Schools keep asking us for a small two-wheeled robot car that pupils program with the BBC micro:bit they already own. It'll go in our catalogue, about 3,000 a year. The micro:bit is a 51.6 x 42 x 1.6 mm card that fits a 40-way edge socket of 1.27 mm pitch. It must plug in and pull out without tools, with its lamps and buttons still usable. Classes do the final assembly with hand tools and never solder.

The car should follow a black line, spot things at its front corners and measure distance ahead from 5 cm to 3 m. It also needs headlights, coloured light you can see from above, sound, a light sensor and an infrared remote. It has to turn on the spot, do at least 0.4 m/s on a flat desk and still climb a desk tilted by 5 degrees. It must not scuff printed mats. I want 2.5 hours of mixed use at about 2.5 W, then an overnight recharge (12 hours at most) from 5 V USB. It should work from 0 to 50 °C.

It has to fit a storage tray cell 135 mm long, 120 wide and 140 high, cables included, and weigh no more than 280 g. Children are rough: a hand will press on the middle of the car with 50 N, plugging the card in takes 30 N, and the distance sensor will get shoved backwards with 20 N when the car runs into an edge. How you build it and who makes the pieces is up to you.

---

## What the classroom asks of a 250 g car

I plan for 250 g, or 2.45 N. On a 5° desk the slope takes 2.45 × sin 5° = 0.21 N, and I allow 0.1 N for rolling. The hand loads are far larger, so they size the structure: 50 N on the middle, 30 N on the card socket and 20 N on the distance sensor.

## Fitting wheels, cell and card into the tray

Positions are from the middle of the axle. The nose carries a ball caster 76 mm ahead.

| Choice | Taken | Alternative | Why it loses |
|---|---|---|---|
| Running gear | two driven wheels, ball caster | four driven wheels | about 60 g more, less a 10 g caster: 300 g |
| Chassis | the circuit board itself | board on a 3 mm acrylic plate | 9,000 mm² of plate adds 32 g: 282 g before spacers |
| Wheels | in cut-outs, board waist 63 | outside a 90.7 board | 90.7 + 2 × (2 + 19) = 133 mm wide |
| Motors | on top of the board | underneath | board rises to 26.5, line sensors to 19.5 above the floor |
| Supply | one 18650 cell | four AA cells | 92 g for 45 g: 297 g |
| Cell | across the car | lengthwise, ahead of the motors | car about 165 mm long |
| Card | on the chassis, through the deck | on the deck, sensor above it | cables reach about 150 mm |

A 10 mm high motor lying on the board puts the axle at 16.5 + 5 = 21.5 mm, the radius of a 43 mm wheel. Line sensors under the board then look down from 7.9 mm. The cell's contacts spread 88 mm, which sets the board's 90.7 mm width.

Four 35 mm posts carry a deck. With 30 mm posts its underside would lie at 46.5 mm, across the card's top row of lamps at 48.9 mm.

## Drive: torque, speed and the path of a hand's push

Each wheel needs 0.31 N × 21.5 mm / 2 = 3.3 mN·m on the slope. An N20 gearmotor with a nominal 50:1 gearbox gives 10 lasting and 41 stalled on 5 V. It runs free at 208 rpm, or 0.47 m/s. The slope's torque takes about 8% off that, leaving 0.43 m/s. A 100:1 gearbox would give only 0.23 m/s.

The wheel sits on the motor's D-shaft with no bearing of its own. A 50 N push midway between the posts puts 50 × 11.5 / 76 = 7.6 N on the caster and, with the car's weight, 22 N on each wheel. Inside the gearbox, the shaft's 1 mm tail then takes 22 × 3.4 / 5.3 = 14 N and bends at about 14 × 2.9 / 0.098 = 410 MPa. That is high for so thin a pin and has to be tested. Soft 420 stainless yields at about 345 MPa, so I order the gearmotor with a hardened shaft, which yields at about 1,300 MPa but may cost more.

The motor pivots on its inner end and lifts against its clamp with 22 × 27.3 / 10.3 = 58 N. Two M2 screws share that. The clamp's roof carries about 16 MPa, against some 40 for ABS.

## A nose that rolls without marking the mat

A plain skid under 0.8 N would scrub the mat at every turn, so I use a 12 mm steel ball. Four greased 3 mm balls above it carry the load at 55°. Four more guide it sideways from rests that hold them just clear, because the large ball could otherwise draw them down and wedge. Plugging in the card puts 30 × 51.9 / 76 + 0.8 = 21 N here. That is 21 / (4 × sin 55°) = 6.4 N on each load ball. A buffer 0.35 mm above the large ball stands behind the seats, should they wear or dent that far.

## The distance sensor on its mast

I take an HC-SR04 ultrasonic module, which is rated from 2 cm to 4 m. At the nose its 45 mm board wouldn't fit the 39.5 mm between the headlights, and it would hide the card's lamps. It therefore stands on an upright, 86.5 mm above the floor.

The upright is flat FR4, as thick as the deck, with two tabs and an M3 screw into a captive nut. A 20 N shove makes 20 × 32 = 640 N·mm at the deck. The screw is only 1.5 mm from the sheet's rear face, so alone it would pull 427 N. I cut the slots just 0.1 mm wider than the sheet so that the tabs help, but they bear only once the upright has tilted by about 0.1 / 3 = 0.03 rad, so their share has yet to be worked out. An acrylic upright would still see an estimated 72 MPa at the nut's ledge, against about 70, and acrylic that snaps leaves sharp edges for a child's hand. FR4 stands about 300 MPa, and unlike a metal bracket it needs no insulation from the module's cans and solder joints. If the screw took all 427 N, each ledge would bend at about 214 × 1.4 / 5.1 = 59 MPa, perhaps 150 at its corner.

The weakest part of this joint is the acrylic deck. Between the slots the screw's hole leaves 6.2 mm of it, which alone would bend at about 640 / (6.2 × 3² / 6) = 69 MPa, against about 70. If the 3.8 mm strips outside the slots share the load evenly, the deck sees about 640 / (13.8 × 3² / 6) = 31 MPa, and more at the slots' ends. It too would snap sharp, so before release I have to change the deck to routed polycarbonate, which bends rather than snaps, and then test it.

## Power, light and wiring

Two stalled motors (0.6 A), the lamp ring (0.29 A) and the headlights (0.12 A) ask for about 1 A at 5 V. The converter gives 1.5 A. Eighteen lamps on a ring board shine up through the smoked, see-through deck.

The sensor's four wires arch back and drop through a 20.5 mm hole in the deck. The ring's three wires loop below it. Both leads plug into the chassis near the open rear with polarised plugs. The motor leads are soldered in our shop.

The cell charges at 0.3 A through a micro-USB socket on the board's rear edge, between photocell and power switch. It takes the same cable as the card.

## Making 3,000 a year

| Piece | Material | Process | What it asks of the shape |
|---|---|---|---|
| Chassis board, ring board | FR4, 1.6 mm | etched, placed, reflowed | flat outline, drilled holes |
| Deck | acrylic, 3 mm | laser | flat, rounded inner corners |
| Upright | FR4, 3 mm | routing | flat, inner corners of at least 0.5 mm radius |
| Wheel hub (2) | ABS | injection moulding | draft; slides for the tyre's bed |
| Tyre (2) | natural rubber | compression moulding | groove walls that draw in four segments |
| Motor clamp (2) | ABS | injection moulding | draft; seat open below |
| Caster cup, lid | acetal | injection moulding | draft; open toward each other |

The moulded pieces need ribs, seats and pockets, and repeat well enough to pay for tools. The deck and upright are cut from sheet and need none. Motors, cell and holder, card socket, sensors, lamps, balls, brass posts and screws are bought.

## From soldered chassis to a lesson's assembly

1. We solder the chassis board and ring board, clamp and wire the motors, screw on the loaded caster, and glue the four single plugs onto the sensor.
2. The class stretches the tyres over the hubs, pushes the wheels on, fits the posts and puts in the cell.
3. Ring, sensor and upright go onto the deck with their leads attached. The deck goes onto the posts, and the leads plug in from the rear.
4. The card passes down through its slot, moves 3 mm forward and pushes into its socket. It comes out the same way.

## Check against the brief

| Target | Verdict |
|---|---|
| 135 x 120 x 140 mm | met: 120 x 105 x about 125, cable arch included |
| 280 g | met by estimate: 250 g |
| 0.4 m/s on the flat, 5° slope | met by calculation: about 0.45 m/s flat; 3.3 of 10 mN·m on the slope |
| Turns on the spot | met: independent wheels and a ball |
| No scuffing | to be tested |
| 2.5 h at 2.5 W | to be tested: 3.7 × 2.2 / 2.5 = 3.3 h before losses |
| Recharge within 12 h from USB | met by calculation: 2.2 Ah / 0.3 A = 7.3 h, which leaves 4.7 h for the final taper |
| 0 to 50 °C | to be tested, above all charging when warm and the ring at full white. Lithium-ion cells are normally charged at 45 °C at most, so the buyer must say whether charging at 50 °C is needed; if so, the cell must change. The ring would reach about 50 + 30 = 80 °C, near acrylic's service limit but well below polycarbonate's, about 120 °C, which is one more reason to change the deck |
| 50 N on the middle | to be tested: the hardened motor shaft's tail sees about 410 MPa, against about 1,300. Deck and board hold by calculation: deck 16 MPa through the cable hole, perhaps double at its edge, against about 70; board 27 MPa, against about 300 |
| 30 N on the socket | met by calculation: board about 15 MPa, against about 300 for FR4 |
| 20 N on the sensor | to be tested, upright and deck together: perhaps 150 MPa at the nut's ledge, against about 300 for FR4; 31 to 69 MPa in the deck beside the slots, depending on how its strips share the load, and more at the slots' ends, against about 70 for acrylic, so the deck must change to polycarbonate first |
| Card in and out without tools, lamps and buttons usable | met: the lamps and the two front buttons face forward in the gap below the deck, and the reset button stands above it at the back |
| Distance 5 cm to 3 m | met by the module's rating, 2 cm to 4 m |
| Line and corner sensing | fitted; to be tested on mats |
| Headlights, light from above, sound, light sensor, remote | all fitted; the remote is to be tested from ahead, as its receiver faces the rear |
| Hand tools, no soldering by pupils | met: pupils only push, screw and plug; we solder and glue |
| 3,000 a year | processes suit it; not costed |

Two more points stay open:

- The caster's lip is 0.9 mm above the floor, so raised mat joints can catch it. The lip has to be raised, unless the buyer rules out joined mats.
- The motors have no encoders, so a straight run depends on how well the pair matches. If the buyer needs one, we must pair motors by speed.

The four single plugs on the sensor's own header can be fitted in the wrong order. That can reverse the module's supply and make it hot enough to burn a finger, so we fit and glue them in our shop. A spare module comes with its lead.

design.py (build123d, millimetres) builds the pieces and their assembly, and ends with product, the parts list, where each made piece names the folder of its shop programs. Its other words: bodies: what moves as one, the first standing still; joins: how the copies of a body hold; joints: a tree, each at 0 in the pose drawn; holds_by: the pair that keeps a setting, or hand, or load; couples: gears, screws, belts and cables; rolls: how it runs on the floor; cables: drawn only; order: each copy with the way it comes from, and how far; show: about six seconds of the product at work; slack: loose by nature, but captive; along: threaded on before the wire is fixed; yearly: how many are made in a year; spec: the ratings, loads, sizes and flows of such a product; drives: what moves each axis; unit: two parts of one bought reducer or screw. Part 1 of 2:

FILE: design.py
"""Two-wheeled programmable robot car. The origin lies on the floor under the middle of the axle; the nose points to -y, the robot's left is +x."""

import math

from build123d import *


STAND = (Align.CENTER, Align.CENTER, Align.MIN)
HANG = (Align.CENTER, Align.CENTER, Align.MAX)
SIDES = (1, -1)  # left, right
DRAFT = 1

# Wheels
WHEEL_D, WHEEL_W, TRACK = 43, 19, 86
TYRE_SIDE_D, TYRE_SHOULDER_D, TYRE_SHOULDER_W, TYRE_MOUTH_D = 37.6, 41.6, 14, 29
GROOVES, GROOVE_W, GROOVE_DEPTH, GROOVE_WAVE, GROOVE_SLOPE = 20, 0.8, 1.4, 1.4, 38  # the grooves' walls slope so that four slides draw
GROOVE_DROP = 1.6  # their floors follow the crown, and notch the shoulders
HUB_D, HUB_W, HUB_FLANGE, HUB_WALL = 27.2, 12.4, 1.3, 1.4
RIM_D, TYRE_STRETCH = 25, 0.1  # the tyre's bed between the flanges, and how much smaller the tyre is moulded
RIM_KEY_W, RIM_KEY_H = 3, 1  # two keys across the bed drive the tyre
HUB_BOSS_D, HUB_RIBS, HUB_RIB_T, BORE_PLAY = 5.6, 6, 1, 0.08
HUB_FLOAT = 0.1  # from the boss to the gearbox's bush, when the hub is home on the end of the shaft's flat
CRUSH_R, CRUSH_L, CRUSH = 0.3, 3.5, 0.1  # three ribs in the bore, each crushed so far by the shaft
HUB_CAP_D, HUB_CAP_H, HUB_MARK_W, HUB_MARK_L, HUB_MARK_ANGLE, HUB_RING_D = 7.6, 0.3, 0.9, 7.2, 235, 21.5
AXLE_Z = WHEEL_D / 2

# N20 gearmotor
MOTOR_W, MOTOR_H, MOTOR_FACE_X = 12, 10, 39.7
GEARBOX_L, PLATE_T, MIDDLE_PLATE_Z, PILLAR_D, PILLAR_AT, FACE_HOLES = 9, 0.8, -5.8, 2.4, (3.9, -3.2), 9
SHAFT_D, SHAFT_FLAT, SHAFT_L, FLAT_START, BUSH_D, BUSH_H = 3, 2.5, 9.27, 1, 3.9, 0.6
CAN_L, CAN_WALL, CAP_T, CAP_BOSS_D, CAP_BOSS_H, TAG_PITCH, TAG_L = 14, 0.4, 1, 5, 1.3, 7, 1.6
ROTOR_D, ROTOR_L, ROTOR_Z, SPINDLE_D, COMMUTATOR_D, AIR_GAP = 7.2, 7, -19, 1, 2, 0.2
MESHES = ((15, 32), (14, 33), (13, 35), (10, 38))  # pinion and gear of each stage
GEAR_CENTRES, GEAR_PIN_ANGLE, GEAR_PIN_D, GEAR_PLAY = 3.6, 26, 0.7, 0.06
CLUSTERS = ((-8.1, -7.2, -3.8), (-4.9, -4, -2.6), (-3.7, -2.8, -0.9))  # foot, step and top of each gear cluster
GEAR_PIN_AT = (GEAR_CENTRES * math.cos(math.radians(GEAR_PIN_ANGLE)), GEAR_CENTRES * math.sin(math.radians(GEAR_PIN_ANGLE)))
CAN_END = -GEARBOX_L - CAN_L

# Motor clamps
CLAMP_X, CLAMP_W, CLAMP_SPAN, CLAMP_H, CLAMP_SCREWS = 26, 9, 16, 12.1, 20
CLAMP_EAR_D, CLAMP_EAR_H, CLAMP_NUT_FLOOR, CLAMP_BLEND, CLAMP_DRAFT = 7, 4.5, 2.4, 0.6, 2.2
NUT_TRAP, NUT_TRAP_DRAFT = 3.92, 3  # across the flats at its floor, where an ISO 4032 M2 nut wedges
SEAT_PLAY, SEAT_RIB_W, SEAT_RIBS, SEAT_CRUSH, SEAT_PINCH = 0.2, 0.4, 6.6, 0.08, 0.03  # two ribs in the seat press on the can's shoulders and pinch its sides
PEG_D, PEG_L, PEG_PLAY, PEG_AT = 1.5, 1.5, 0.1, (-2.6, 7.3)  # two pegs set the clamp square on the board
TONGUE_W, TOOTH_W, TOOTH_H, TOOTH_PLAY = 8, 3.2, 1, 0.2  # the tooth between two gearbox plates that holds the motor lengthwise
TOOTH_XS = (MOTOR_FACE_X - GEARBOX_L + PLATE_T + TOOTH_PLAY - CLAMP_X, MOTOR_FACE_X + MIDDLE_PLATE_Z - TOOTH_PLAY - CLAMP_X)
TONGUE_L, TONGUE_Z = TOOTH_XS[1] + 0.5, MOTOR_H + SEAT_PLAY

# Chassis board
BOARD_L, BOARD_W, BOARD_T, BOARD_REAR = 120, 90.7, 1.6, 33
NOSE_R, NOSE_BLEND_R, WAIST_W, WHEEL_CUT_L, BOARD_CORNER_R = 57, 16, 63, 44, 2
BOARD_TOP = AXLE_Z - MOTOR_H / 2
BOARD_Z = BOARD_TOP - BOARD_T
M3_HOLE, M2_HOLE, M16_HOLE, LEAD_HOLE, PIN_HOLE = 3.2, 2.2, 1.8, 0.9, 1.1
PITCH, PIN_W, LEAD_W, LEAD_TAIL = 2.54, 0.64, 0.5, 1  # 2.54 mm pin header; a lamp's square leads

# Posts
POST_L, POST_AF, POST_X, POST_YS = 35, 4.7, 39, (-52.5, 29.5)
POST_THREAD, POST_THREAD_L, POST_DRILL, POST_DRILL_L, POST_CHAMFER = 3, 6, 2.5, 8, 0.3  # M3
POSTS = [(side * POST_X, y) for y in POST_YS for side in SIDES]

# Deck
ACRYLIC_T, LASER_HOLE, LASER_M3_HOLE = 3, 2.2, 3.4  # the FR4 upright is as thick as the deck
DECK_W, DECK_FRONT, DECK_WAIST_W, DECK_WAIST_Y, DECK_TAPER_YS = 85, -61.2, 59, -2, (-47, 24.5)
DECK_TAB_W, DECK_TAB_FRONT, CABLE_HOLE_D, SPARE_X, SPARE_YS = 40, -71.2, 20.5, 32.5, (-52.8, 26.6)
CARD_SLOT, CARD_SLOT_Y = (54, 7), -51  # passes the coding board with its buttons
CARD_SLOT_R = 3  # of the front corners, round which the head's load flows
CARD_RELIEF = (40, 1.2)  # behind the slot, passes the coding board's chips
DECK_Z = BOARD_TOP + POST_L
DECK_TOP = DECK_Z + ACRYLIC_T

# Upright
UPRIGHT_W, UPRIGHT_H, UPRIGHT_FOOT_W, UPRIGHT_FOOT_H, UPRIGHT_FLARE_H, UPRIGHT_CHAMFER, UPRIGHT_Y = 50, 45, 30, 11.5, 24, 4, -65.8
TAB_W, TAB_PLAY, TAB_END_PLAY, TAB_SLOT_R = 9, 0.1, 0.4, 1  # the slots are cut to the sheet as measured, so that the tabs bear a push on the head
NUT_SLOT, NUT_SEAT_H, SCREW_SLOT = (5.7, 3), 3.2, (3.2, 8)
NUT_AF, LEDGE_R, RELIEF_R = 5.5, 0.8, 0.5  # the ledges under the ISO 4032 M3 nut and the T-slot's corners end in radii
CAN_HOLE_D, OBLONG, OBLONG_RISE = 16.5, (11.6, 4.6), 7.5
TAB_X = (UPRIGHT_FOOT_W - TAB_W) / 2

# HC-SR04 ultrasonic module
SONAR, SONAR_RISE, SONAR_HOLES = (45, 20, 1.3), 32, (41, 17)
SONAR_CAN_D, SONAR_CAN_L, SONAR_CANS, SONAR_MOUTH_D, SONAR_PIN_BACK = 16, 12.3, 26, 12, 5.2

# Lamp ring
RING_D, RING_BORE, RING_Y, RING_LAMPS, RING_LAMP_D, RING_SCREWS = 57, 36, -6.5, 18, 49.2, 52
RING_LAMP, RING_HEADER_R, RING_HEADER_ANGLE, RING_STRIP_OUT = (5, 5, 1.6), 19.9, 130, 1.5
SPACER_D, SPACER_L = 3.2, 2  # keeps the screws' grip off the lamps
RING_TOP = DECK_Z - SPACER_L
RING_LAMP_ANGLES = [360 * k / RING_LAMPS for k in range(RING_LAMPS)]

# Ball caster
CASTER_Y, CASTER_D, CASTER_W, CASTER_SCREWS, CASTER_LIP_Z, CASTER_EAR_Z, CASTER_ROUND = -76, 16.3, 22, 16.5, 0.9, 4.5, 2.2
CASTER_BLEND = 1  # from the cup into its ears
WINDOW_DRAFT = 2.2  # of the cup's wall beside its windows
BALL_D, SMALL_BALL_D, SMALL_BALL_RISE, BALL_PLAY, WINDOW_W = 12, 3, 24, 0.2, 2.6
LID_T, CASTER_PILOT, CASTER_PILOT_L, POCKET_PLAY = 1.2, 1.6, 6.5, 0.1
LOAD_BALL_RISE, CRADLE_W, CRADLE_H = 55, 5.2, 1.9  # four more small balls in a cross under the lid carry the nose
REST_R, REST_LIFT = 7.3, 0.1  # the balls in the windows lie on rests, just clear of the large one, so that it can't draw them down and wedge
BUFFER_GAP = 0.35  # over the large ball, where the cross takes a hand's push off the small ones
BALL_CENTRES = (BALL_D + SMALL_BALL_D) / 2
SMALL_BALL_R, LOAD_BALL_R = (BALL_CENTRES * math.cos(math.radians(rise)) for rise in (SMALL_BALL_RISE, LOAD_BALL_RISE))
SMALL_BALL_Z, LOAD_BALL_Z = (BALL_D / 2 + BALL_CENTRES * math.sin(math.radians(rise)) for rise in (SMALL_BALL_RISE, LOAD_BALL_RISE))
GUIDE_BALL_Z = SMALL_BALL_Z + REST_LIFT
CUP_TOP = BOARD_Z - LID_T
WINDOW_SILL = SMALL_BALL_Z - SMALL_BALL_D / 2 - 0.6

# 18650 cell and its holder
CELL_D, CELL_BAY_D, CELL_L, CELL_Y, CELL_RISE = 18.4, 18.7, 65, -37.6, 10.2
HOLDER, HOLDER_END, HOLDER_CLIP, HOLDER_LOW = (76.6, 20.6, 15.4), 4.8, (52, 13), 7
HOLDER_PEGS = ((-36.13, 8, 2.4), (-27.62, -8, 3.45), (27.62, 8, 3.45))  # x, y and hole of each peg of a Keystone 1042 holder
LEAF_W, LEAF_T, LEAF_FOOT_X, LEAF_PRESS = 5.2, 0.3, 44, 0.2

# BBC micro:bit and its edge socket
CARD, CARD_Y, CARD_RISE = (51.6, 42, 1.6), -51.9, 4.3
CARD_RING_XS, CARD_RING_Y, CARD_RING_D, CARD_HOLE_D = (-21.59, -11.43, 0, 11.43, 21.59), 7.6, 5.4, 4
CARD_LIFT, CARD_SHIFT = 6.4, 3.05  # to come out, it is lifted clear of the socket and moved back until its buttons pass the deck
MATRIX_PITCH, MATRIX_Y, BUTTON_X, BUTTON_Y = 4, 20.1, 20.1, 21
SOCKET, SOCKET_WAYS, SOCKET_PITCH, SOCKET_TAIL, SOCKET_PEG_X = (57, 5.8, 10.4), 40, 1.27, 2, 27

# Parts on the chassis board: x, y and the turn about z, for the left side
HEADLIGHT_AT, HEADLIGHT_RISE = (25.2, -65.8, 0), 6.1
HEADLIGHT_STAGGER = 1.9  # every other lead is bent further back, to leave room for the pads
EMITTER_AT, EMITTER_RISE = (35.4, -59.6, 45), 5.8
LAMP_BACK = 2.2  # from the leads' bend to the lamp
RECEIVER_AT = (34.2, -69.4, 45)
TRIMMERS_AT = ((10.7, -68.8, 0), (32.3, -54.8, 0))
LINE_SENSORS_AT = [(side * 6.3, -63, -90) for side in SIDES]  # under the board
LINE_SENSOR_PINS, LINE_CLIPS, LINE_PEG_AT, LINE_PIN_HOLE, LINE_CLIP_HOLE = (5.5, PITCH), 3.8, (-4.65, -2.45), 1, 2.5  # Vishay TCRT5000, seen on its lenses
MOTOR_PAD_AT = (9, 3.5)
REMOTE_AT, PHOTOCELL_AT = (25, 28.8, 180), (16.5, 29, 0)
CHARGE_SOCKET_AT, CHARGER_AT = (3, BOARD_REAR, 0), (3, 23, 0)  # the socket's mouth is flush with the board's rear edge
BUZZER_AT = (18, -12.8, 0)
SWITCHES_AT, SWITCH_TRAVEL, SLIDER_W, SLIDER_Z = ((-12, 26.5, 0), (-25, 26.5, 0)), 2, 2, 3  # power and sound
SONAR_SOCKET_AT, RING_SOCKET_AT = (-4, 9.5, 0), (-10.5, 17.5, 0)  # within a finger's reach of the open rear

# Jumper wires
HOUSING, PLUG_PIN_L, WIRE_D = (2.5, 2.5, 14), 6, 1.35
HEADER_BASE, KEY_WALL, PLUG, PLUG_PLAY = (5.8, 3.2), (1, 11.7), (4.6, 12.9), 0.1  # depth and height: polarised KK 254 header and plug
CONTACT_W, MOUTH_L, CRIMP_Z = 1.6, 1, 12
CONTACT_GRIP = 0.04


def both(at):
    """A place on the left side and its mirror image."""
    x, y, turn = at
    return [(side * x, y, side * turn) for side in SIDES]


def on_board(at):
    return Location((at[0], at[1], BOARD_TOP), (0, 0, at[2]))


def row(count, pitch=PITCH):
    return [(k - (count - 1) / 2) * pitch for k in range(count)]


def pins_of(at, points):
    """Where the pins of a part at that place meet the board."""
    return [tuple((Location(at[:2], at[2]) * Pos(*point)).position)[:2] for point in points]


def from_below(points):
    """The pins of a part that hangs under a board, seen from above."""
    return [(x, -y) for x, y in points]


def in_line(count, pitch=PITCH):
    return [(x, 0) for x in row(count, pitch)]


def rounded_outline(corners):
    """A closed outline through corners (x, y, radius), as a sketch."""
    with BuildSketch() as outline:
        Polygon(*[corner[:2] for corner in corners], align=None)
        for x, y, radius in corners:
            if radius:
                fillet(outline.vertices().sort_by_distance((x, y, 0))[0], radius)
    return outline.sketch


def mirrored(half):
    return half + [(-x, y, radius) for x, y, radius in reversed(half)]


HEADLIGHT_PINS = [(x, k % 2 * HEADLIGHT_STAGGER) for k, x in enumerate(row(4, PITCH / 2))]
EMITTER_PINS, RECEIVER_PINS = in_line(2), in_line(3)
LINE_PINS = [(x * LINE_SENSOR_PINS[0] / 2, y * LINE_SENSOR_PINS[1] / 2) for x, y in ((-1, 1), (-1, -1), (1, -1), (1, 1))]  # collector, emitter, cathode, anode
LINE_CLIPS_AT = [(0, y) for y in row(2, LINE_CLIPS)]
BUZZER_PINS, PHOTOCELL_PINS, SWITCH_PINS = in_line(2, 4), in_line(2, 3.4), in_line(3, SWITCH_TRAVEL)
CLAMP_HOLES = [(side * CLAMP_X, y) for side in SIDES for y in row(2, CLAMP_SCREWS)]
PEG_HOLES = [(side * (CLAMP_X + PEG_AT[0]), end * PEG_AT[1]) for side in SIDES for end in SIDES]
HOLDER_HOLES = [((x, CELL_Y + y), hole) for x, y, hole in HOLDER_PEGS]
CASTER_HOLES = [(x, CASTER_Y) for x in row(2, CASTER_SCREWS)]
MOTOR_PADS = [(side * MOTOR_PAD_AT[0], end * MOTOR_PAD_AT[1]) for side in SIDES for end in SIDES]


# ---------------------------------------------------------------- made pieces

def make_chassis_board():
    with BuildPart() as board:
        with BuildSketch() as outline:
            nose_y = BOARD_REAR - BOARD_L + NOSE_R
            with Locations((0, nose_y)):
                Circle(NOSE_R)
                Rectangle(BOARD_W, 2 * BOARD_L, mode=Mode.INTERSECT)
                Rectangle(BOARD_W, BOARD_REAR - nose_y, align=(Align.CENTER, Align.MIN))
            fillet(outline.vertices().filter_by(lambda v: v.Y < nose_y - 1 and abs(v.X) > BOARD_W / 2 - 0.1), NOSE_BLEND_R)
            with GridLocations(WAIST_W + BOARD_W, 0, 2, 1):
                Rectangle(BOARD_W, WHEEL_CUT_L, mode=Mode.SUBTRACT)
            corners = outline.vertices().filter_by(lambda v: v.Y > -WHEEL_CUT_L / 2 - 1)
            fillet(corners.filter_by(lambda v: abs(v.X) > WAIST_W / 2 + 1), BOARD_CORNER_R)
            fillet(outline.vertices().filter_by(lambda v: abs(abs(v.X) - WAIST_W / 2) < 0.01), BOARD_CORNER_R / 2)
        extrude(amount=BOARD_T)
        leads = [pin for at, pins in ((HEADLIGHT_AT, HEADLIGHT_PINS), (EMITTER_AT, EMITTER_PINS), (RECEIVER_AT, RECEIVER_PINS))
                 for place in both(at) for pin in pins_of(place, pins)]
        leads += pins_of(REMOTE_AT, RECEIVER_PINS) + pins_of(BUZZER_AT, BUZZER_PINS) + pins_of(PHOTOCELL_AT, PHOTOCELL_PINS)
        leads += [pin for at in SWITCHES_AT for pin in pins_of(at, SWITCH_PINS)]
        pins = pins_of(SONAR_SOCKET_AT, in_line(4)) + pins_of(RING_SOCKET_AT, in_line(3)) + MOTOR_PADS + [(side * SOCKET_PEG_X, CARD_Y) for side in SIDES]
        holes = [(POSTS, M3_HOLE), (CLAMP_HOLES + CASTER_HOLES, M2_HOLE), (PEG_HOLES, PEG_D + PEG_PLAY), (leads, LEAD_HOLE), (pins, PIN_HOLE)]
        holes += [([at], hole) for at, hole in HOLDER_HOLES]
        holes += [(pins_of(at, from_below(points)), hole) for at in LINE_SENSORS_AT for points, hole in (([*LINE_PINS, LINE_PEG_AT], LINE_PIN_HOLE), (LINE_CLIPS_AT, LINE_CLIP_HOLE))]
        with BuildSketch():
            for points, diameter in holes:
                with Locations(*points):
                    Circle(diameter / 2)
        extrude(amount=BOARD_T, mode=Mode.SUBTRACT)
    return board.part


def make_ring_board():
    with BuildPart() as ring:
        with BuildSketch():
            Circle(RING_D / 2)
            Circle(RING_BORE / 2, mode=Mode.SUBTRACT)
            with GridLocations(0, RING_SCREWS, 1, 2):
                Circle(M16_HOLE / 2, mode=Mode.SUBTRACT)
            with Locations(*pins_of((0, 0, RING_HEADER_ANGLE), [(RING_HEADER_R, y) for y in row(3)])):
                Circle(PIN_HOLE / 2, mode=Mode.SUBTRACT)
        extrude(amount=BOARD_T)
    return ring.part


def make_deck():
    outline = rounded_outline(mirrored([
        (DECK_TAB_W / 2, DECK_TAB_FRONT, 5), (DECK_TAB_W / 2, DECK_FRONT, 4.5), (DECK_W / 2, DECK_FRONT, 8), (DECK_W / 2, DECK_TAPER_YS[0], 30),
        (DECK_WAIST_W / 2, DECK_WAIST_Y, 30), (DECK_W / 2, DECK_TAPER_YS[1], 12), (DECK_W / 2, BOARD_REAR, 3.5)]))
    front, rear = (CARD_SLOT_Y + y for y in row(2, CARD_SLOT[1]))
    card_slot = rounded_outline(mirrored([
        (CARD_SLOT[0] / 2, front, CARD_SLOT_R), (CARD_SLOT[0] / 2, rear, 0.5), (CARD_RELIEF[0] / 2 + CARD_RELIEF[1], rear, 1), (CARD_RELIEF[0] / 2, rear + CARD_RELIEF[1], 1)]))
    with BuildPart() as deck:
        extrude(outline, amount=ACRYLIC_T)
        with BuildSketch():
            with Locations(*POSTS, *[(side * SPARE_X, y) for side in SIDES for y in SPARE_YS], (0, UPRIGHT_Y)):
                Circle(LASER_M3_HOLE / 2)
            with Locations((0, RING_Y)):
                Circle(CABLE_HOLE_D / 2)
                with GridLocations(0, RING_SCREWS, 1, 2):
                    Circle(LASER_HOLE / 2)
            add(card_slot)
            with Locations(*[(side * TAB_X, UPRIGHT_Y) for side in SIDES]):
                RectangleRounded(TAB_W + TAB_END_PLAY + 2 * TAB_SLOT_R, ACRYLIC_T + TAB_PLAY, TAB_SLOT_R)
        extrude(amount=ACRYLIC_T, mode=Mode.SUBTRACT)
    return deck.part


def make_upright():
    """Lies flat, with y = 0 on the edge that stands on the deck."""
    outline = rounded_outline(mirrored([
        (TAB_X - TAB_W / 2, 0, RELIEF_R), (TAB_X - TAB_W / 2, -ACRYLIC_T, 0.5), (UPRIGHT_FOOT_W / 2, -ACRYLIC_T, 0.5), (UPRIGHT_FOOT_W / 2, UPRIGHT_FOOT_H, 1),
        (UPRIGHT_W / 2, UPRIGHT_FLARE_H, 1), (UPRIGHT_W / 2, UPRIGHT_H - UPRIGHT_CHAMFER, 1), (UPRIGHT_W / 2 - UPRIGHT_CHAMFER, UPRIGHT_H, 1)]))
    with BuildPart() as upright:
        extrude(outline, amount=ACRYLIC_T)
        with BuildSketch():
            RectangleRounded(SCREW_SLOT[0], 2 * SCREW_SLOT[1], RELIEF_R)
            with Locations((0, NUT_SEAT_H)):
                RectangleRounded(*NUT_SLOT, RELIEF_R, align=(Align.CENTER, Align.MIN))
                SlotOverall(NUT_AF + 2 * LEDGE_R, 2 * LEDGE_R, align=(Align.CENTER, Align.MIN))
            with Locations((0, SONAR_RISE)):
                with GridLocations(SONAR_CANS, 0, 2, 1):
                    Circle(CAN_HOLE_D / 2)
                with GridLocations(*SONAR_HOLES, 2, 2):
                    Circle(LASER_HOLE / 2)
                with GridLocations(0, 2 * OBLONG_RISE, 1, 2):  # room for the header's joints and the crystal
                    SlotOverall(*OBLONG)
        extrude(amount=ACRYLIC_T, mode=Mode.SUBTRACT)
    return upright.part


def d_section(diameter, over_flat):
    with BuildSketch() as section:
        Circle(diameter / 2)
        with Locations((0, over_flat - diameter / 2)):
            Rectangle(diameter, diameter, align=(Align.CENTER, Align.MIN), mode=Mode.SUBTRACT)
    return section.sketch


def rim_keys():
    top = RIM_D / 2 + RIM_KEY_H
    with BuildSketch() as keys:
        with PolarLocations(0, 2):
            Polygon((top - 2, -RIM_KEY_W / 2), (top, 0.2 - RIM_KEY_W / 2), (top, RIM_KEY_W / 2 - 0.2), (top - 2, RIM_KEY_W / 2), align=None)
    return keys.sketch


def make_wheel_hub():
    """The axis is z, with z = 0 in the middle of the tyre and the closed face toward +z."""
    half, bed = HUB_W / 2, HUB_W / 2 - HUB_FLANGE
    web = half - HUB_WALL
    boss_z = MOTOR_FACE_X + BUSH_H + HUB_FLOAT - TRACK / 2
    crush_z = MOTOR_FACE_X + SHAFT_L - TRACK / 2 - CRUSH_L
    lean = math.tan(math.radians(DRAFT))
    inside = RIM_D / 2 - HUB_WALL
    with BuildPart() as hub:
        with BuildSketch(Plane.XZ):
            Polygon((0, boss_z), (HUB_BOSS_D / 2, boss_z), (HUB_BOSS_D / 2 + lean * (web - boss_z), web), (inside - lean * (web + half), web), (inside, -half),
                    (HUB_D / 2 - 0.3, -half), (HUB_D / 2, -half + 0.3), (HUB_D / 2, -bed), (RIM_D / 2, -bed), (RIM_D / 2, bed), (HUB_D / 2, bed), (HUB_D / 2, half - 0.3), (HUB_D / 2 - 0.3, half),
                    (HUB_RING_D / 2 + 0.2, half), (HUB_RING_D / 2, half - 0.15), (HUB_CAP_D / 2 + 0.15, half - 0.15), (HUB_CAP_D / 2, half + HUB_CAP_H), (0, half + HUB_CAP_H), align=None)
        revolve(axis=Axis.Z)
        extrude(rim_keys(), amount=bed, both=True)
        with BuildSketch(Plane.XY.offset(boss_z + 1)):  # ribs from the boss to the rim
            with PolarLocations((inside + 2) / 2 + 0.2, HUB_RIBS):
                Rectangle(inside - 2, HUB_RIB_T)
        extrude(amount=web - boss_z - 0.9, taper=-DRAFT / 2)
        with BuildSketch(Plane.XY.offset(half - 0.2)):
            with PolarLocations((HUB_MARK_L + 2) / 2, 1, HUB_MARK_ANGLE):
                SlotOverall(HUB_MARK_L - 2, HUB_MARK_W)
        extrude(amount=HUB_CAP_H + 0.2)
        extrude(d_section(SHAFT_D + BORE_PLAY, SHAFT_FLAT + BORE_PLAY / 2), amount=HUB_W, both=True, mode=Mode.SUBTRACT)  # takes the N20 gearmotor's 3 mm D-shaft
        for angle, reach in ((90, SHAFT_FLAT - SHAFT_D / 2), (210, SHAFT_D / 2), (330, SHAFT_D / 2)):
            with Locations((0, 0, crush_z)), PolarLocations(reach + CRUSH_R - CRUSH, 1, angle):
                Cylinder(CRUSH_R, half + HUB_CAP_H - crush_z, align=STAND)
                Cone(CRUSH_R / 3, CRUSH_R, 1, align=HANG)
        with Locations((0, 0, boss_z)):
            Cone(SHAFT_D / 2 + 0.3, SHAFT_D / 2 - 0.7, 1, align=STAND, mode=Mode.SUBTRACT)
    return hub.part


def make_groove():
    """The tool of one wavy groove across the tread."""
    reach, over = WHEEL_W / 2 + 0.5, GROOVE_DEPTH + 0.7
    mouth = GROOVE_W + 2 * over * math.tan(math.radians(GROOVE_SLOPE))
    with BuildPart() as groove:
        for along in row(9, 0.25):
            with BuildSketch(Plane.XY.offset(along * reach)):
                with Locations((WHEEL_D / 2 - GROOVE_DEPTH - GROOVE_DROP * along ** 2, -GROOVE_WAVE * math.sin(math.pi * along))):
                    Polygon((0, -GROOVE_W / 2), (over, -mouth / 2), (over, mouth / 2), (0, GROOVE_W / 2), align=None)
        loft()
    return groove.part


def make_tyre():
    half, seat, bed = WHEEL_W / 2, HUB_W / 2, HUB_W / 2 - HUB_FLANGE
    bore, groove = RIM_D / 2 - TYRE_STRETCH / 2, make_groove()
    with BuildPart() as tyre:
        with BuildSketch(Plane.XZ) as section:
            with BuildLine():
                ThreePointArc((TYRE_SHOULDER_D / 2, -TYRE_SHOULDER_W / 2), (WHEEL_D / 2, 0), (TYRE_SHOULDER_D / 2, TYRE_SHOULDER_W / 2))
                side = [(TYRE_SIDE_D / 2, half), (TYRE_MOUTH_D / 2, half), (HUB_D / 2, seat), (HUB_D / 2, bed), (bore, bed)]
                Polyline(*side, *[(r, -z) for r, z in reversed(side)])
                for way in SIDES:
                    SagittaArc((TYRE_SHOULDER_D / 2, way * TYRE_SHOULDER_W / 2), (TYRE_SIDE_D / 2, way * half), -way * 0.45)
            make_face()
            fillet(section.vertices().filter_by(lambda v: abs(v.X - TYRE_MOUTH_D / 2) < 0.01), 0.6)
        revolve(axis=Axis.Z)
        extrude(rim_keys(), amount=bed, both=True, mode=Mode.SUBTRACT)
        with PolarLocations(0, GROOVES):
            add(groove, mode=Mode.SUBTRACT)
    return tyre.part


def can_seat(side_play, shoulder_play):
    """The arch over the N20 can, on the board at y = 0: drafted sides, shoulders at 45 degrees and a roof."""
    lean, axis, roof = math.tan(math.radians(DRAFT)), MOTOR_H / 2, MOTOR_H + SEAT_PLAY
    foot = MOTOR_W / 2 + side_play + lean * axis
    shoulder = axis + (MOTOR_W / 2 + shoulder_play) * math.sqrt(2)
    knee = (shoulder - foot) / (1 - lean)
    return rounded_outline(mirrored([(foot, 0, 0), (shoulder - knee, knee, 2), (shoulder - roof, roof, 2)]))


def make_motor_clamp():
    """Stands on the board at z = 0, with the motor's shaft toward +x. The screws draw its feet down solid, and only the ribs in its seat give."""
    seat, rib_seat = can_seat(SEAT_PLAY, SEAT_PLAY), can_seat(-SEAT_PINCH, -SEAT_CRUSH)
    with BuildPart() as clamp:
        with BuildSketch():
            Rectangle(CLAMP_W, CLAMP_SPAN)
        extrude(amount=CLAMP_H, taper=CLAMP_DRAFT)
        fillet(clamp.edges().group_by(Axis.Z)[-1].filter_by(Axis.X), CLAMP_BLEND)
        with BuildSketch():
            SlotCenterToCenter(CLAMP_SCREWS, CLAMP_EAR_D, rotation=90)
        extrude(amount=CLAMP_EAR_H, taper=DRAFT)
        fillet(clamp.edges().filter_by(Axis.X).filter_by(lambda edge: abs(edge.center().Z - CLAMP_EAR_H) < 0.01), CLAMP_BLEND)
        with BuildSketch(Plane.XY.offset(TONGUE_Z)):
            Rectangle(TONGUE_L, TONGUE_W, align=(Align.MIN, Align.CENTER))
        extrude(amount=CLAMP_H - TONGUE_Z, taper=CLAMP_DRAFT)
        with BuildSketch(Plane.YZ):  # seat of the N20 can
            add(seat)
        extrude(amount=CLAMP_W, both=True, mode=Mode.SUBTRACT)
        with BuildSketch(*[Plane.YZ.offset(x) for x in row(2, SEAT_RIBS)]):
            add(seat)
            add(rib_seat, mode=Mode.SUBTRACT)
        extrude(amount=SEAT_RIB_W / 2, both=True)
        with BuildSketch(Plane.XY.offset(TONGUE_Z)):
            with Locations((sum(TOOTH_XS) / 2, 0)):
                RectangleRounded(TOOTH_XS[1] - TOOTH_XS[0], TOOTH_W, 0.3)
        extrude(amount=MOTOR_H - TOOTH_H - TONGUE_Z, taper=CLAMP_DRAFT)
        with Locations(*[(PEG_AT[0], end * PEG_AT[1]) for end in SIDES]):
            Cylinder(PEG_D / 2, PEG_L, align=HANG)
        chamfer(clamp.edges().group_by(Axis.Z)[0], 0.3)
        with BuildSketch(Plane.XY.offset(CLAMP_NUT_FLOOR)):
            with GridLocations(0, CLAMP_SCREWS, 1, 2):
                RegularPolygon(NUT_TRAP / 2, 6, major_radius=False)
        extrude(amount=CLAMP_EAR_H + CLAMP_BLEND - CLAMP_NUT_FLOOR, taper=-NUT_TRAP_DRAFT, mode=Mode.SUBTRACT)
        with GridLocations(0, CLAMP_SCREWS, 1, 2):
            Cylinder(M2_HOLE / 2, CLAMP_EAR_H, align=STAND, mode=Mode.SUBTRACT)
    return clamp.part


def caster_pockets():
    """The four pockets of the small balls. Each ball bears on the edges of its window."""
    with BuildSketch() as pockets:
        with PolarLocations(SMALL_BALL_R - POCKET_PLAY, 4, 45):
            Circle((SMALL_BALL_D + POCKET_PLAY) / 2)
            Rectangle(SMALL_BALL_D, WINDOW_W, align=(Align.MIN, Align.CENTER))
    return pockets.sketch


def caster_ears():
    """The two ears, with the blends that run into the cup's wall."""
    with BuildSketch() as ears:
        Circle(CASTER_D / 2 - CASTER_BLEND / 3)
        SlotOverall(CASTER_W, CASTER_W - CASTER_SCREWS)
        fillet(ears.vertices().filter_by(lambda v: abs(v.Y) > 1 and abs(v.X) < CASTER_D / 2), CASTER_BLEND)
    return ears.sketch


def make_caster_cup():
    """The floor is z = 0."""
    lean = math.tan(math.radians(DRAFT / 2))
    room = BALL_D / 2 + BALL_PLAY
    lip_r = math.sqrt(room ** 2 - (BALL_D / 2 - CASTER_LIP_Z - 0.6) ** 2)
    with BuildPart() as cup:
        with BuildSketch(Plane.XY.offset(CUP_TOP)):
            Circle(CASTER_D / 2)
        extrude(amount=WINDOW_SILL - CUP_TOP, taper=WINDOW_DRAFT)
        extrude(cup.faces().sort_by(Axis.Z)[0], amount=WINDOW_SILL - CASTER_LIP_Z, taper=DRAFT / 2)
        fillet(cup.edges().group_by(Axis.Z)[0], CASTER_ROUND)
        with BuildSketch(Plane.XY.offset(CUP_TOP)):
            add(caster_ears())
        extrude(amount=CASTER_EAR_Z - CUP_TOP, taper=DRAFT / 2)
        with BuildSketch(Plane.XY.offset(WINDOW_SILL)):
            add(caster_pockets())
        extrude(amount=CUP_TOP - WINDOW_SILL + 0.5, taper=-DRAFT / 2, mode=Mode.SUBTRACT)
        with BuildSketch(Plane.XY.offset(WINDOW_SILL)):  # a rest for the ball in each pocket
            Circle(REST_R)
        extrude(amount=GUIDE_BALL_Z - SMALL_BALL_D / 2 - WINDOW_SILL, taper=DRAFT)
        with BuildSketch(Plane.XZ):  # the ball's room and the lip that keeps it in
            with BuildLine():
                Polyline((room, BALL_D / 2), (room + lean * (CUP_TOP - BALL_D / 2), CUP_TOP), (0, CUP_TOP), (0, 0), (lip_r, 0), (lip_r, CASTER_LIP_Z + 0.6))
                RadiusArc((lip_r, CASTER_LIP_Z + 0.6), (room, BALL_D / 2), -room)
            make_face()
        revolve(axis=Axis.Z, mode=Mode.SUBTRACT)
        with Locations(*[(x, 0, CUP_TOP) for x in row(2, CASTER_SCREWS)]):
            Cylinder(CASTER_PILOT / 2, CASTER_PILOT_L, align=HANG, mode=Mode.SUBTRACT)
    return cup.part


def make_caster_lid():
    """The cross under it centres it in the cup and cradles the load balls. Its legs fill the windows above the other small balls, which only guide the large one."""
    rise, leg_w = math.radians(LOAD_BALL_RISE), WINDOW_W - 0.25
    seat_r, seat_at = SMALL_BALL_D / 2 + POCKET_PLAY, BALL_CENTRES - POCKET_PLAY
    with BuildPart() as lid:
        with BuildSketch():
            Circle(CASTER_D / 2)
            add(caster_ears())
            with GridLocations(CASTER_SCREWS, 0, 2, 1):
                Circle(M2_HOLE / 2, mode=Mode.SUBTRACT)
        extrude(amount=LID_T)
        with BuildSketch():
            with PolarLocations(CASTER_D / 2 - 0.15, 4, 45):
                Rectangle(1.7, leg_w, align=(Align.MAX, Align.CENTER))
        extrude(amount=GUIDE_BALL_Z + SMALL_BALL_D / 2 + BALL_PLAY - CUP_TOP, taper=DRAFT / 2)
        with BuildSketch():
            with PolarLocations(0, 2, 45, 180):
                Rectangle(CASTER_D, CRADLE_W)
            Circle(BALL_D / 2 + BALL_PLAY - POCKET_PLAY / 2, mode=Mode.INTERSECT)
            with PolarLocations(0, 2, 45, 180):
                Rectangle(CASTER_D - 2, leg_w)
        extrude(amount=-CRADLE_H, taper=DRAFT / 2)
        with Locations((0, 0, BALL_D / 2 - CUP_TOP)):
            Sphere(BALL_D / 2 + BUFFER_GAP, rotation=(90, 0, 0), mode=Mode.SUBTRACT)
        with BuildSketch(Plane.XZ):  # a seat, which its ball touches opposite the large one
            with Locations((0, BALL_D / 2 + seat_at * math.sin(rise) - CUP_TOP)):
                Circle(seat_r)
                Rectangle(2 * seat_r, CRADLE_H, align=(Align.CENTER, Align.MAX))
            split(bisect_by=Plane.YZ)
        seat = revolve(axis=Axis.Z, mode=Mode.PRIVATE)
        with PolarLocations(seat_at * math.cos(rise), 4, 45):
            add(seat, mode=Mode.SUBTRACT)
    return lid.part


# ---------------------------------------------------------------- bought: N20 gearmotor, shaft along +z from its face at z = 0

def can_section(inset=0):
    with BuildSketch() as section:
        Circle(MOTOR_W / 2 - inset)
        Rectangle(MOTOR_W, MOTOR_H - 2 * inset, mode=Mode.INTERSECT)
    return section.sketch


def gear_section(stage, member):
    """The pinion (member 0) or gear (1) of a stage; along the line of centres a pinion's tooth meets a gap."""
    teeth, module = MESHES[stage][member], 2 * GEAR_CENTRES / sum(MESHES[stage])
    start = GEAR_PIN_ANGLE + 180 * ((stage + member) % 2) + member * 180 / teeth
    flank = [(-1.25, 0.75), (0, 0.6), (0.85, 0.22)]
    points = []
    for k in range(teeth):
        for height, half in [(h, -t) for h, t in flank] + flank[::-1]:
            radius = module * (teeth / 2 + height)
            angle = math.radians(start + 360 * k / teeth) + module * half / max(radius, module * teeth / 2)
            points.append((radius * math.cos(angle), radius * math.sin(angle)))
    with BuildSketch() as section:
        Polygon(*points, align=None)
    return section.sketch


def make_motor_can():
    with BuildPart() as can:
        with BuildSketch(Plane.XY.offset(CAN_END)):
            add(can_section())
        extrude(amount=CAN_L)
        with BuildSketch(Plane.XY.offset(CAN_END)):
            add(can_section(CAN_WALL))
        extrude(amount=CAN_L - CAN_WALL, mode=Mode.SUBTRACT)
        with Locations((0, 0, -GEARBOX_L)):
            Cylinder(1.5, 1.3, align=HANG)
        Cylinder((SPINDLE_D + GEAR_PLAY) / 2, -CAN_END, align=HANG, mode=Mode.SUBTRACT)
    return can.part


def make_motor_magnet():
    with BuildPart() as magnet:
        with BuildSketch(Plane.XY.offset(ROTOR_Z - 0.5)):
            add(can_section(CAN_WALL))
            Circle(ROTOR_D / 2 + AIR_GAP, mode=Mode.SUBTRACT)
            with Locations((1.8, 0)):
                Rectangle(MOTOR_W, MOTOR_W, align=(Align.MIN, Align.CENTER), mode=Mode.INTERSECT)
        extrude(amount=ROTOR_L + 1)
    return magnet.part


def make_motor_end_cap():
    with BuildPart() as cap:
        with BuildSketch(Plane.XY.offset(CAN_END)):
            add(can_section())
        extrude(amount=-CAP_T)
        with Locations((0, 0, CAN_END - CAP_T)):
            Cylinder(CAP_BOSS_D / 2, CAP_BOSS_H, align=HANG)
        with Locations((0, 0, CAN_END)):
            Cylinder((SPINDLE_D + GEAR_PLAY) / 2, 1.7, align=HANG, mode=Mode.SUBTRACT)
            with GridLocations(TAG_PITCH, 0, 2, 1):
                Box(0.3, 1.5, CAP_T, align=HANG, mode=Mode.SUBTRACT)
    return cap.part


def make_motor_brush():
    """The solder tag and, inside the can, the brush that lies on the commutator."""
    with BuildPart() as brush:
        with Locations((TAG_PITCH / 2, 0, CAN_END - CAP_T - TAG_L)):
            Box(0.3, 1.5, TAG_L + CAP_T + 1.6, align=STAND)
        with BuildSketch(Plane.XY.offset(CAN_END + 0.6)):
            reach = COMMUTATOR_D / 2 + 0.01
            Polygon((TAG_PITCH / 2 + 0.15, 0.7), (TAG_PITCH / 2 + 0.15, reach + 0.15), (-0.6, reach + 0.15), (-0.6, reach), (TAG_PITCH / 2 - 0.15, reach), (TAG_PITCH / 2 - 0.15, 0.7), align=None)
        extrude(amount=1)
    return brush.part


def make_motor_rotor():
    with BuildPart() as rotor:
        with Locations((0, 0, CAN_END - 1.6)):
            Cylinder(SPINDLE_D / 2, CLUSTERS[0][1] - CAN_END + 1.6, align=STAND)
        with Locations((0, 0, CAN_END + 0.1)):
            Cylinder(COMMUTATOR_D / 2, ROTOR_Z - CAN_END - 0.1, align=STAND)
        with BuildSketch(Plane.XY.offset(ROTOR_Z)):  # three poles
            Circle(ROTOR_D / 2)
            Circle(ROTOR_D / 2 - 0.6, mode=Mode.SUBTRACT)
            with PolarLocations(ROTOR_D / 2, 3, 60):
                Rectangle(2, 1, mode=Mode.SUBTRACT)
            with PolarLocations(0, 3):
                Rectangle(ROTOR_D / 2 - 0.4, 1.2, align=(Align.MIN, Align.CENTER))
        extrude(amount=ROTOR_L)
        with BuildSketch(Plane.XY.offset(ROTOR_Z - 1)):  # their windings
            with PolarLocations(1.8, 3):
                RectangleRounded(1.6, 2.8, 0.5)
        extrude(amount=ROTOR_L + 2)
        with BuildSketch(Plane.XY.offset(CLUSTERS[0][0])):
            add(gear_section(0, 0))
        extrude(amount=CLUSTERS[0][1] - CLUSTERS[0][0])
    return rotor.part


def make_gearbox_frame():
    with BuildPart() as frame:
        for z in (-GEARBOX_L, MIDDLE_PLATE_Z, -PLATE_T):
            with BuildSketch(Plane.XY.offset(z)):
                RectangleRounded(MOTOR_W, MOTOR_H, 0.6)
            extrude(amount=PLATE_T)
        Cylinder(BUSH_D / 2, BUSH_H, align=STAND)
        with Locations(*[(way * PILLAR_AT[0], way * PILLAR_AT[1]) for way in SIDES]):
            Cylinder(PILLAR_D / 2, GEARBOX_L, align=HANG)
        with Locations((*GEAR_PIN_AT, MIDDLE_PLATE_Z)):
            Cylinder(1.4, PLATE_T, align=STAND, mode=Mode.SUBTRACT)
        with Locations(GEAR_PIN_AT):
            Cylinder(GEAR_PIN_D / 2, GEARBOX_L, align=HANG)
        Cylinder((SPINDLE_D + GEAR_PLAY) / 2, GEARBOX_L, align=HANG, mode=Mode.SUBTRACT)
        with Locations((0, 0, -PLATE_T)):
            Cylinder((SHAFT_D + GEAR_PLAY) / 2, PLATE_T + BUSH_H, align=STAND, mode=Mode.SUBTRACT)
            with GridLocations(FACE_HOLES, 0, 2, 1):
                Cylinder(0.8, PLATE_T, align=STAND, mode=Mode.SUBTRACT)
    return frame.part


def make_gear_cluster(index):
    """A stage's gear and the next stage's pinion. The first and third turn on the gear pin, the second on the output shaft's tail."""
    foot, step, top = CLUSTERS[index]
    with BuildPart() as cluster:
        with BuildSketch(Plane.XY.offset(foot)):
            add(gear_section(index, 1))
        extrude(amount=step - foot)
        with BuildSketch(Plane.XY.offset(step)):
            add(gear_section(index + 1, 0))
        extrude(amount=top - step)
        Cylinder(((SPINDLE_D if index == 1 else GEAR_PIN_D) + GEAR_PLAY) / 2, GEARBOX_L, align=HANG, mode=Mode.SUBTRACT)
    return cluster.part


def make_output_shaft():
    foot, top = CLUSTERS[1][2] + 0.1, CLUSTERS[2][2]
    with BuildPart() as shaft:
        with Locations((0, 0, MIDDLE_PLATE_Z)):
            Cylinder(SPINDLE_D / 2, -MIDDLE_PLATE_Z, align=STAND)
        with BuildSketch(Plane.XY.offset(foot)):
            add(gear_section(3, 1))
        extrude(amount=top - foot)
        with Locations((0, 0, top)):
            Cylinder(SHAFT_D / 2, SHAFT_L - top, align=STAND)
        chamfer(shaft.edges().group_by(Axis.Z)[-1], 0.2)
        with Locations((0, SHAFT_FLAT, FLAT_START)):
            Box(SHAFT_D, SHAFT_D, SHAFT_L, align=STAND, mode=Mode.SUBTRACT)
    return shaft.part


# ---------------------------------------------------------------- bought: supply

def make_cell():
    with BuildPart() as cell:
        Cylinder(CELL_D / 2, CELL_L - 1.2, align=STAND)
        fillet(cell.edges().filter_by(GeomType.CIRCLE), 0.5)
        Cylinder(3.3, CELL_L, align=STAND)
        with BuildSketch():
            Circle(6)
            Circle(5.5, mode=Mode.SUBTRACT)
        extrude(amount=0.2, mode=Mode.SUBTRACT)
    return cell.part


def make_cell_holder():
    """Takes one 18650 cell along x."""
    length, width, height = HOLDER
    inner = length - 2 * HOLDER_END
    with BuildPart() as holder:
        with BuildSketch(Plane.YZ):
            add(rounded_outline(mirrored([(width / 2, 0, 0), (width / 2, 9, 8), (width / 2 - 2.6, height, 1.5)])))
        extrude(amount=length / 2, both=True)
        with Locations((0, 0, HOLDER_LOW)):
            Box(inner, 2 * width, height, align=STAND, mode=Mode.SUBTRACT)
        Box(HOLDER_CLIP[0], width, HOLDER_CLIP[1], align=STAND)
        with BuildSketch(Plane.YZ):
            with Locations((0, CELL_RISE + (CELL_BAY_D - CELL_D) / 2)):
                Circle(CELL_BAY_D / 2)
        extrude(amount=inner / 2, both=True, mode=Mode.SUBTRACT)
        with Locations((0, 0, CELL_RISE - CELL_D / 2 - 0.5)):  # window for the thermistor
            Box(8, 5, 3, mode=Mode.SUBTRACT)
        for side in SIDES:  # channel of each contact, and the notch that holds its barb
            with Locations((side * length / 2, 0, 0)):
                Box(2.4, LEAF_W + 0.2, 2 * height, mode=Mode.SUBTRACT)
            with Locations((side * (inner + HOLDER_END) / 2, 0, 3)):
                Box(HOLDER_END, LEAF_W + 0.2, height, align=STAND, mode=Mode.SUBTRACT)
            with Locations((side * length / 2, 0, 6.8)):
                Box(3.6, LEAF_W + 4, 2.6, mode=Mode.SUBTRACT)
        for x, y, hole in HOLDER_PEGS:
            with Locations((x, y)):
                Cylinder(hole / 2 - 0.1, BOARD_T, align=HANG)
        chamfer(holder.edges().group_by(Axis.Z)[0], 0.3)
    return holder.part


def make_cell_contact():
    back, top, touch = HOLDER[0] / 2 - 1.2, HOLDER[2] - 0.6, CELL_L / 2 - LEAF_PRESS
    with BuildPart() as contact:
        with BuildSketch(Plane.XZ):
            with BuildLine():
                FilletPolyline((LEAF_FOOT_X, LEAF_T / 2), (back + LEAF_T / 2, LEAF_T / 2), (back + LEAF_T / 2, top), (touch + 2.4, top),
                               (touch + LEAF_T / 2, CELL_RISE + 1), (touch + LEAF_T / 2, CELL_RISE - 1), (touch + 2, 5), radius=0.8)
            trace(line_width=LEAF_T)
        extrude(amount=LEAF_W / 2, both=True)
    return contact.part


# ---------------------------------------------------------------- bought: coding board and its socket

def make_edge_socket():
    """Takes the BBC micro:bit's edge connector."""
    with BuildPart() as socket:
        with BuildSketch():
            RectangleRounded(*SOCKET[:2], 1.5)
        extrude(amount=SOCKET[2])
        with Locations((0, 0, CARD_RISE)):
            Box(CARD[0] + 0.3, CARD[2] - CONTACT_GRIP, SOCKET[2], align=STAND, mode=Mode.SUBTRACT)
        chamfer(socket.faces().sort_by(Axis.Z)[-1].inner_wires()[0].edges(), 0.3)
        with GridLocations(2 * SOCKET_PEG_X, 0, 2, 1):
            Cylinder(PIN_HOLE / 2 - 0.05, BOARD_T + LEAD_TAIL, align=HANG)
    return socket.part


def make_socket_tails():
    with BuildPart() as tails:
        with Locations(*[(x, -(SOCKET[1] + SOCKET_TAIL) / 2) for x in row(SOCKET_WAYS, SOCKET_PITCH)]):
            Box(0.55, SOCKET_TAIL, 0.3, align=STAND)
    return tails.part


def make_coding_board():
    """Its contact edge is y = 0 and the face with the lamps z = 0."""
    with BuildPart() as card:
        with BuildSketch():
            add(rounded_outline(mirrored([(CARD[0] / 2, 0, 1), (CARD[0] / 2, CARD[1], 3)])))
            with Locations(*[(x, CARD_RING_Y) for x in CARD_RING_XS]):
                Circle(CARD_RING_D / 2, mode=Mode.SUBTRACT)
        extrude(amount=-CARD[2])
        for x, y, size in ((13, 25, 6), (-14, 24, 5), (18, 14, 2), (13, 14, 2)):  # processor, USB chip, compass and accelerometer
            with Locations((x, y, -CARD[2])):
                Box(size, size, 0.9, align=HANG)
    return card.part


def make_contact_ring():
    with BuildPart() as ring:
        Cylinder(CARD_RING_D / 2, CARD[2], align=HANG)
        Hole(CARD_HOLE_D / 2)
    return ring.part


def make_matrix_lamp():
    with BuildPart() as lamp:
        Box(1, 2.2, 0.3, align=STAND)
        Box(1, 1.3, 0.8, align=STAND)
    return lamp.part

def make_button():
    with BuildPart() as button:
        Box(6, 6, 3.2, align=STAND)
        with GridLocations(4.4, 6.8, 2, 2):
            Box(0.7, 1, 0.8, align=STAND)
        with GridLocations(4.2, 4.2, 2, 2):
            Cylinder(0.4, 3.5, align=STAND)
        with Locations((0, 0, 3.5)), GridLocations(4.2, 4.2, 2, 2):
            Cylinder(0.65, 0.3, align=STAND)
        with Locations((0, 0, 2.7)):
            Cylinder(2.2, 0.5, align=STAND, mode=Mode.SUBTRACT)
    return button.part


def make_button_cover():
    with BuildPart() as cover:
        with BuildSketch(Plane.XY.offset(3.2)):
            RectangleRounded(6, 6, 0.4)
            Circle(1.7, mode=Mode.SUBTRACT)
            with GridLocations(4.2, 4.2, 2, 2):
                Circle(0.4, mode=Mode.SUBTRACT)
        extrude(amount=0.3)
    return cover.part


def make_button_plunger():
    with BuildPart() as plunger:
        with Locations((0, 0, 2.7)):
            Cylinder(1.7, 2, align=STAND)
            Cylinder(2.2, 0.5, align=STAND)
        fillet(plunger.edges().group_by(Axis.Z)[-1], 0.3)
    return plunger.part


def make_usb_socket():
    """Micro-USB B, lying on z = 0 with its mouth at y = 0, toward +y."""
    with BuildPart() as usb:
        with BuildSketch(Plane.XZ):
            add(rounded_outline(mirrored([(2.9, 0, 0.3), (3.75, 1.1, 0.3), (3.75, 2.5, 0.5)])))
        extrude(amount=5)
        with BuildSketch(Plane.XZ):
            add(rounded_outline(mirrored([(2.75, 0.3, 0), (3.45, 1.2, 0), (3.45, 2.2, 0.3)])))
            with Locations((0, 1.6)):
                Rectangle(5, 0.6, mode=Mode.SUBTRACT)
        extrude(amount=3.5, mode=Mode.SUBTRACT)
    return usb.part


def make_battery_socket():
    with BuildPart() as socket:  # JST PH
        with Locations((0, -3.3, 0)):
            Box(7.9, 6.6, 5.2, align=STAND)
        with Locations((0, -2.5, 0.7)):
            Box(5.9, 5, 3.8, align=STAND, mode=Mode.SUBTRACT)
    return socket.part


# ---------------------------------------------------------------- bought: HC-SR04 ultrasonic module, looking along +z

def make_sonar_board():
    with BuildPart() as board:
        with BuildSketch():
            Rectangle(*SONAR[:2])
            with GridLocations(*SONAR_HOLES, 2, 2):
                Circle(M16_HOLE / 2, mode=Mode.SUBTRACT)
            with Locations(*[(x, SONAR_HOLES[1] / 2) for x in row(4)]):
                Rectangle(PIN_W, PIN_W, mode=Mode.SUBTRACT)
        extrude(amount=-SONAR[2])
        with Locations((-14, 0, -SONAR[2]), (0, -2, -SONAR[2]), (14, 0, -SONAR[2])):  # driver, controller and amplifier
            Box(3.9, 8.7, 1.5, align=HANG)
    return board.part


def make_sonar_can():
    with BuildPart() as can:
        with BuildSketch(Plane.XZ) as section:
            Polygon((0, 0), (SONAR_CAN_D / 2, 0), (SONAR_CAN_D / 2, SONAR_CAN_L), (SONAR_MOUTH_D / 2, SONAR_CAN_L), (SONAR_MOUTH_D / 2, SONAR_CAN_L - 0.5),
                    (SONAR_CAN_D / 2 - 0.6, SONAR_CAN_L - 0.5), (SONAR_CAN_D / 2 - 0.6, 3), (1, 3), (1, 5), (3.6, 7), (3.4, 7.1), (0, 5.4), align=None)
            fillet(section.vertices().sort_by_distance((SONAR_CAN_D / 2, SONAR_CAN_L, 0))[0], 0.3)
        revolve(axis=Axis.Z)
    return can.part


def make_sonar_mesh():
    with BuildPart() as mesh:
        with BuildSketch(Plane.XY.offset(SONAR_CAN_L - 0.5)):
            Circle(SONAR_CAN_D / 2 - 0.6)
            with Locations(*[(x, y) for x in row(16, 0.75) for y in row(16, 0.75) if math.hypot(x, y) < SONAR_MOUTH_D / 2]):
                Rectangle(0.42, 0.42, mode=Mode.SUBTRACT)
        extrude(amount=-0.2)
    return mesh.part


def make_sonar_crystal():
    with BuildPart() as crystal:
        with BuildSketch():
            SlotOverall(10.4, 3.8)
        extrude(amount=3.3)
        fillet(crystal.edges().group_by(Axis.Z)[-1], 0.5)
    return crystal.part


def make_header_strip(ways):
    """The insulator of a pin header, with its pins along z."""
    with BuildPart() as strip:
        with BuildSketch():
            with Locations(*in_line(ways)):
                Rectangle(PITCH, PITCH)
                Rectangle(PIN_W, PIN_W, mode=Mode.SUBTRACT)
        extrude(amount=PITCH)
    return strip.part


def make_angled_pin(tail, height, reach):
    """Rises through a board whose face is z = 0 and is bent toward +y."""
    with BuildPart() as pin:
        with BuildSketch(Plane.YZ):
            with BuildLine():
                FilletPolyline((0, -tail), (0, height), (reach, height), radius=PIN_W)
            trace(line_width=PIN_W)
        extrude(amount=PIN_W / 2, both=True)
    return pin.part


# ---------------------------------------------------------------- bought: parts on the boards, standing on z = 0 and looking toward -y

def make_lying_lamp(diameter, length, flange, rise):
    with BuildPart() as lamp:
        with BuildSketch(Plane.XY.offset(rise)) as section:
            back, tip = -LAMP_BACK, -LAMP_BACK - length
            Polygon((0, back), (0, tip), (diameter / 2, tip), (diameter / 2, back - flange), (diameter / 2 + 0.45, back - flange), (diameter / 2 + 0.45, back), align=None)
            fillet(section.vertices().sort_by_distance((diameter / 2, tip, 0))[0], diameter / 2 - 0.01)
        revolve(axis=Axis((0, 0, rise), (0, 1, 0)))
    return lamp.part


def make_lamp_lead(rise, reach=LAMP_BACK):
    with BuildPart() as lead:
        with BuildSketch(Plane.YZ):
            with BuildLine():
                FilletPolyline((0, -BOARD_T - LEAD_TAIL), (0, rise), (-reach, rise), radius=1)
            trace(line_width=LEAD_W)
        extrude(amount=LEAD_W / 2, both=True)
    return lead.part


def add_leads(pins):
    with BuildPart() as leads:
        with Locations(*pins):
            Box(LEAD_W, LEAD_W, BOARD_T + LEAD_TAIL, align=HANG)
    return leads.part


def make_infrared_receiver():
    with BuildPart() as receiver:
        with BuildSketch(Plane.YZ):
            Polygon((-2.3, 0), (1, 0), (1, 6.6), (0.3, 7.2), (-1.6, 7.2), (-2.3, 6.6), align=None)
        extrude(amount=2.9, both=True)
        with Locations((0, -2, 4.2)):
            Sphere(2.1)
        add(add_leads(RECEIVER_PINS))
    return receiver.part


def make_line_sensor():
    with BuildPart() as sensor:  # TCRT5000
        Box(10.2, 5.8, 5, align=STAND)
        Box(1, 5.8, 7, align=STAND)
        with GridLocations(4.4, 0, 2, 1):
            Cylinder(1.45, 6.8, align=STAND)
        fillet(sensor.edges().filter_by(GeomType.CIRCLE).group_by(Axis.Z)[-1], 1.4)
        with Locations(*LINE_CLIPS_AT):
            Box(1.5, 1.2, BOARD_T + LEAD_TAIL, align=HANG)
        with Locations(LINE_PEG_AT):
            Cylinder(LINE_PIN_HOLE / 2 - 0.1, 1, align=HANG)
        add(add_leads(LINE_PINS))
    return sensor.part


def make_trimmer():
    with BuildPart() as trimmer:
        Box(4.5, 4.5, 2.5, align=STAND)
        with Locations((0, -2.5), (-1.15, 2.5), (1.15, 2.5)):
            Box(0.9, 0.6, 0.9, align=STAND)
        with BuildSketch(Plane.XY.offset(2.5)):
            Circle(1.5)
            Circle(1.25, mode=Mode.SUBTRACT)
            Rectangle(2.6, 0.5, rotation=30)
        extrude(amount=-0.5, mode=Mode.SUBTRACT)
    return trimmer.part


def make_buzzer():
    with BuildPart() as buzzer:
        Cylinder(4.5, 5.5, align=STAND)
        fillet(buzzer.edges().group_by(Axis.Z)[-1], 0.4)
        with Locations((0, 0, 5.5)):
            Cylinder(0.9, 1.5, align=HANG, mode=Mode.SUBTRACT)
        add(add_leads(BUZZER_PINS))
    return buzzer.part


def make_photocell():
    with BuildPart() as photocell:
        with BuildSketch():
            Circle(2.55)
            Rectangle(5.1, 4.3, mode=Mode.INTERSECT)
        extrude(amount=2.2)
        add(add_leads(PHOTOCELL_PINS))
    return photocell.part


def make_charger():
    with BuildPart() as charger:  # TP4056 in an SOP-8 case
        Box(4.9, 3.9, 1.5, align=STAND)
        with Locations(*in_line(4, PITCH / 2)):
            Box(0.4, 6, 0.7, align=STAND)
    return charger.part


def make_slide_switch():
    with BuildPart() as switch:
        Box(8.6, 4.3, 4.6, align=STAND)
        with Locations((0, 0, SLIDER_Z)):
            Box(SLIDER_W + SWITCH_TRAVEL, SLIDER_W + 0.1, 4.6, align=STAND, mode=Mode.SUBTRACT)
        add(add_leads(SWITCH_PINS))
    return switch.part


def make_switch_slider():
    with BuildPart() as slider:
        Box(SLIDER_W, SLIDER_W, 4.6, align=STAND)
        fillet(slider.edges().group_by(Axis.Z)[-1], 0.2)
    return slider.part


def make_keyed_header(ways):
    """Its wall lets the plug on one way round only."""
    with BuildPart() as header:
        Box(ways * PITCH, *HEADER_BASE, align=STAND)
        with Locations((0, (HEADER_BASE[0] - KEY_WALL[0]) / 2)):
            Box((ways - 1) * PITCH, *KEY_WALL, align=STAND)
        chamfer(header.edges().group_by(Axis.Z)[-1], 0.3)
        with Locations(*in_line(ways)):
            Box(PIN_W, PIN_W, HEADER_BASE[1], align=STAND, mode=Mode.SUBTRACT)
    return header.part


def make_keyed_plug(ways):
    """Its mating face is z = 0. Two ribs straddle the header's wall, so that it can't go on a pin aside."""
    back = HEADER_BASE[0] / 2 - KEY_WALL[0] - PLUG_PLAY
    with BuildPart() as plug:
        with BuildSketch():
            with Locations((0, back + KEY_WALL[0])):
                Rectangle(ways * PITCH + 0.4, PLUG[0] + KEY_WALL[0], align=(Align.CENTER, Align.MAX))
                Rectangle((ways - 1) * PITCH + 2 * PLUG_PLAY, KEY_WALL[0], align=(Align.CENTER, Align.MAX), mode=Mode.SUBTRACT)
        extrude(amount=PLUG[1])
        chamfer(plug.edges().group_by(Axis.Z)[0], 0.3)
        with Locations(*in_line(ways)):
            Box(PIN_HOLE, PIN_HOLE, MOUTH_L, align=STAND, mode=Mode.SUBTRACT)
            with Locations((0, 0, MOUTH_L)):
                Box(CONTACT_W, CONTACT_W, PLUG[1], align=STAND, mode=Mode.SUBTRACT)
    return plug.part


def make_socket_contact():
    with BuildPart() as contact:
        Box(PIN_W, PIN_W, HEADER_BASE[1] + PLUG_PIN_L, align=STAND)
        Box(PIN_W, PIN_W, BOARD_T + LEAD_TAIL, align=HANG)
    return contact.part
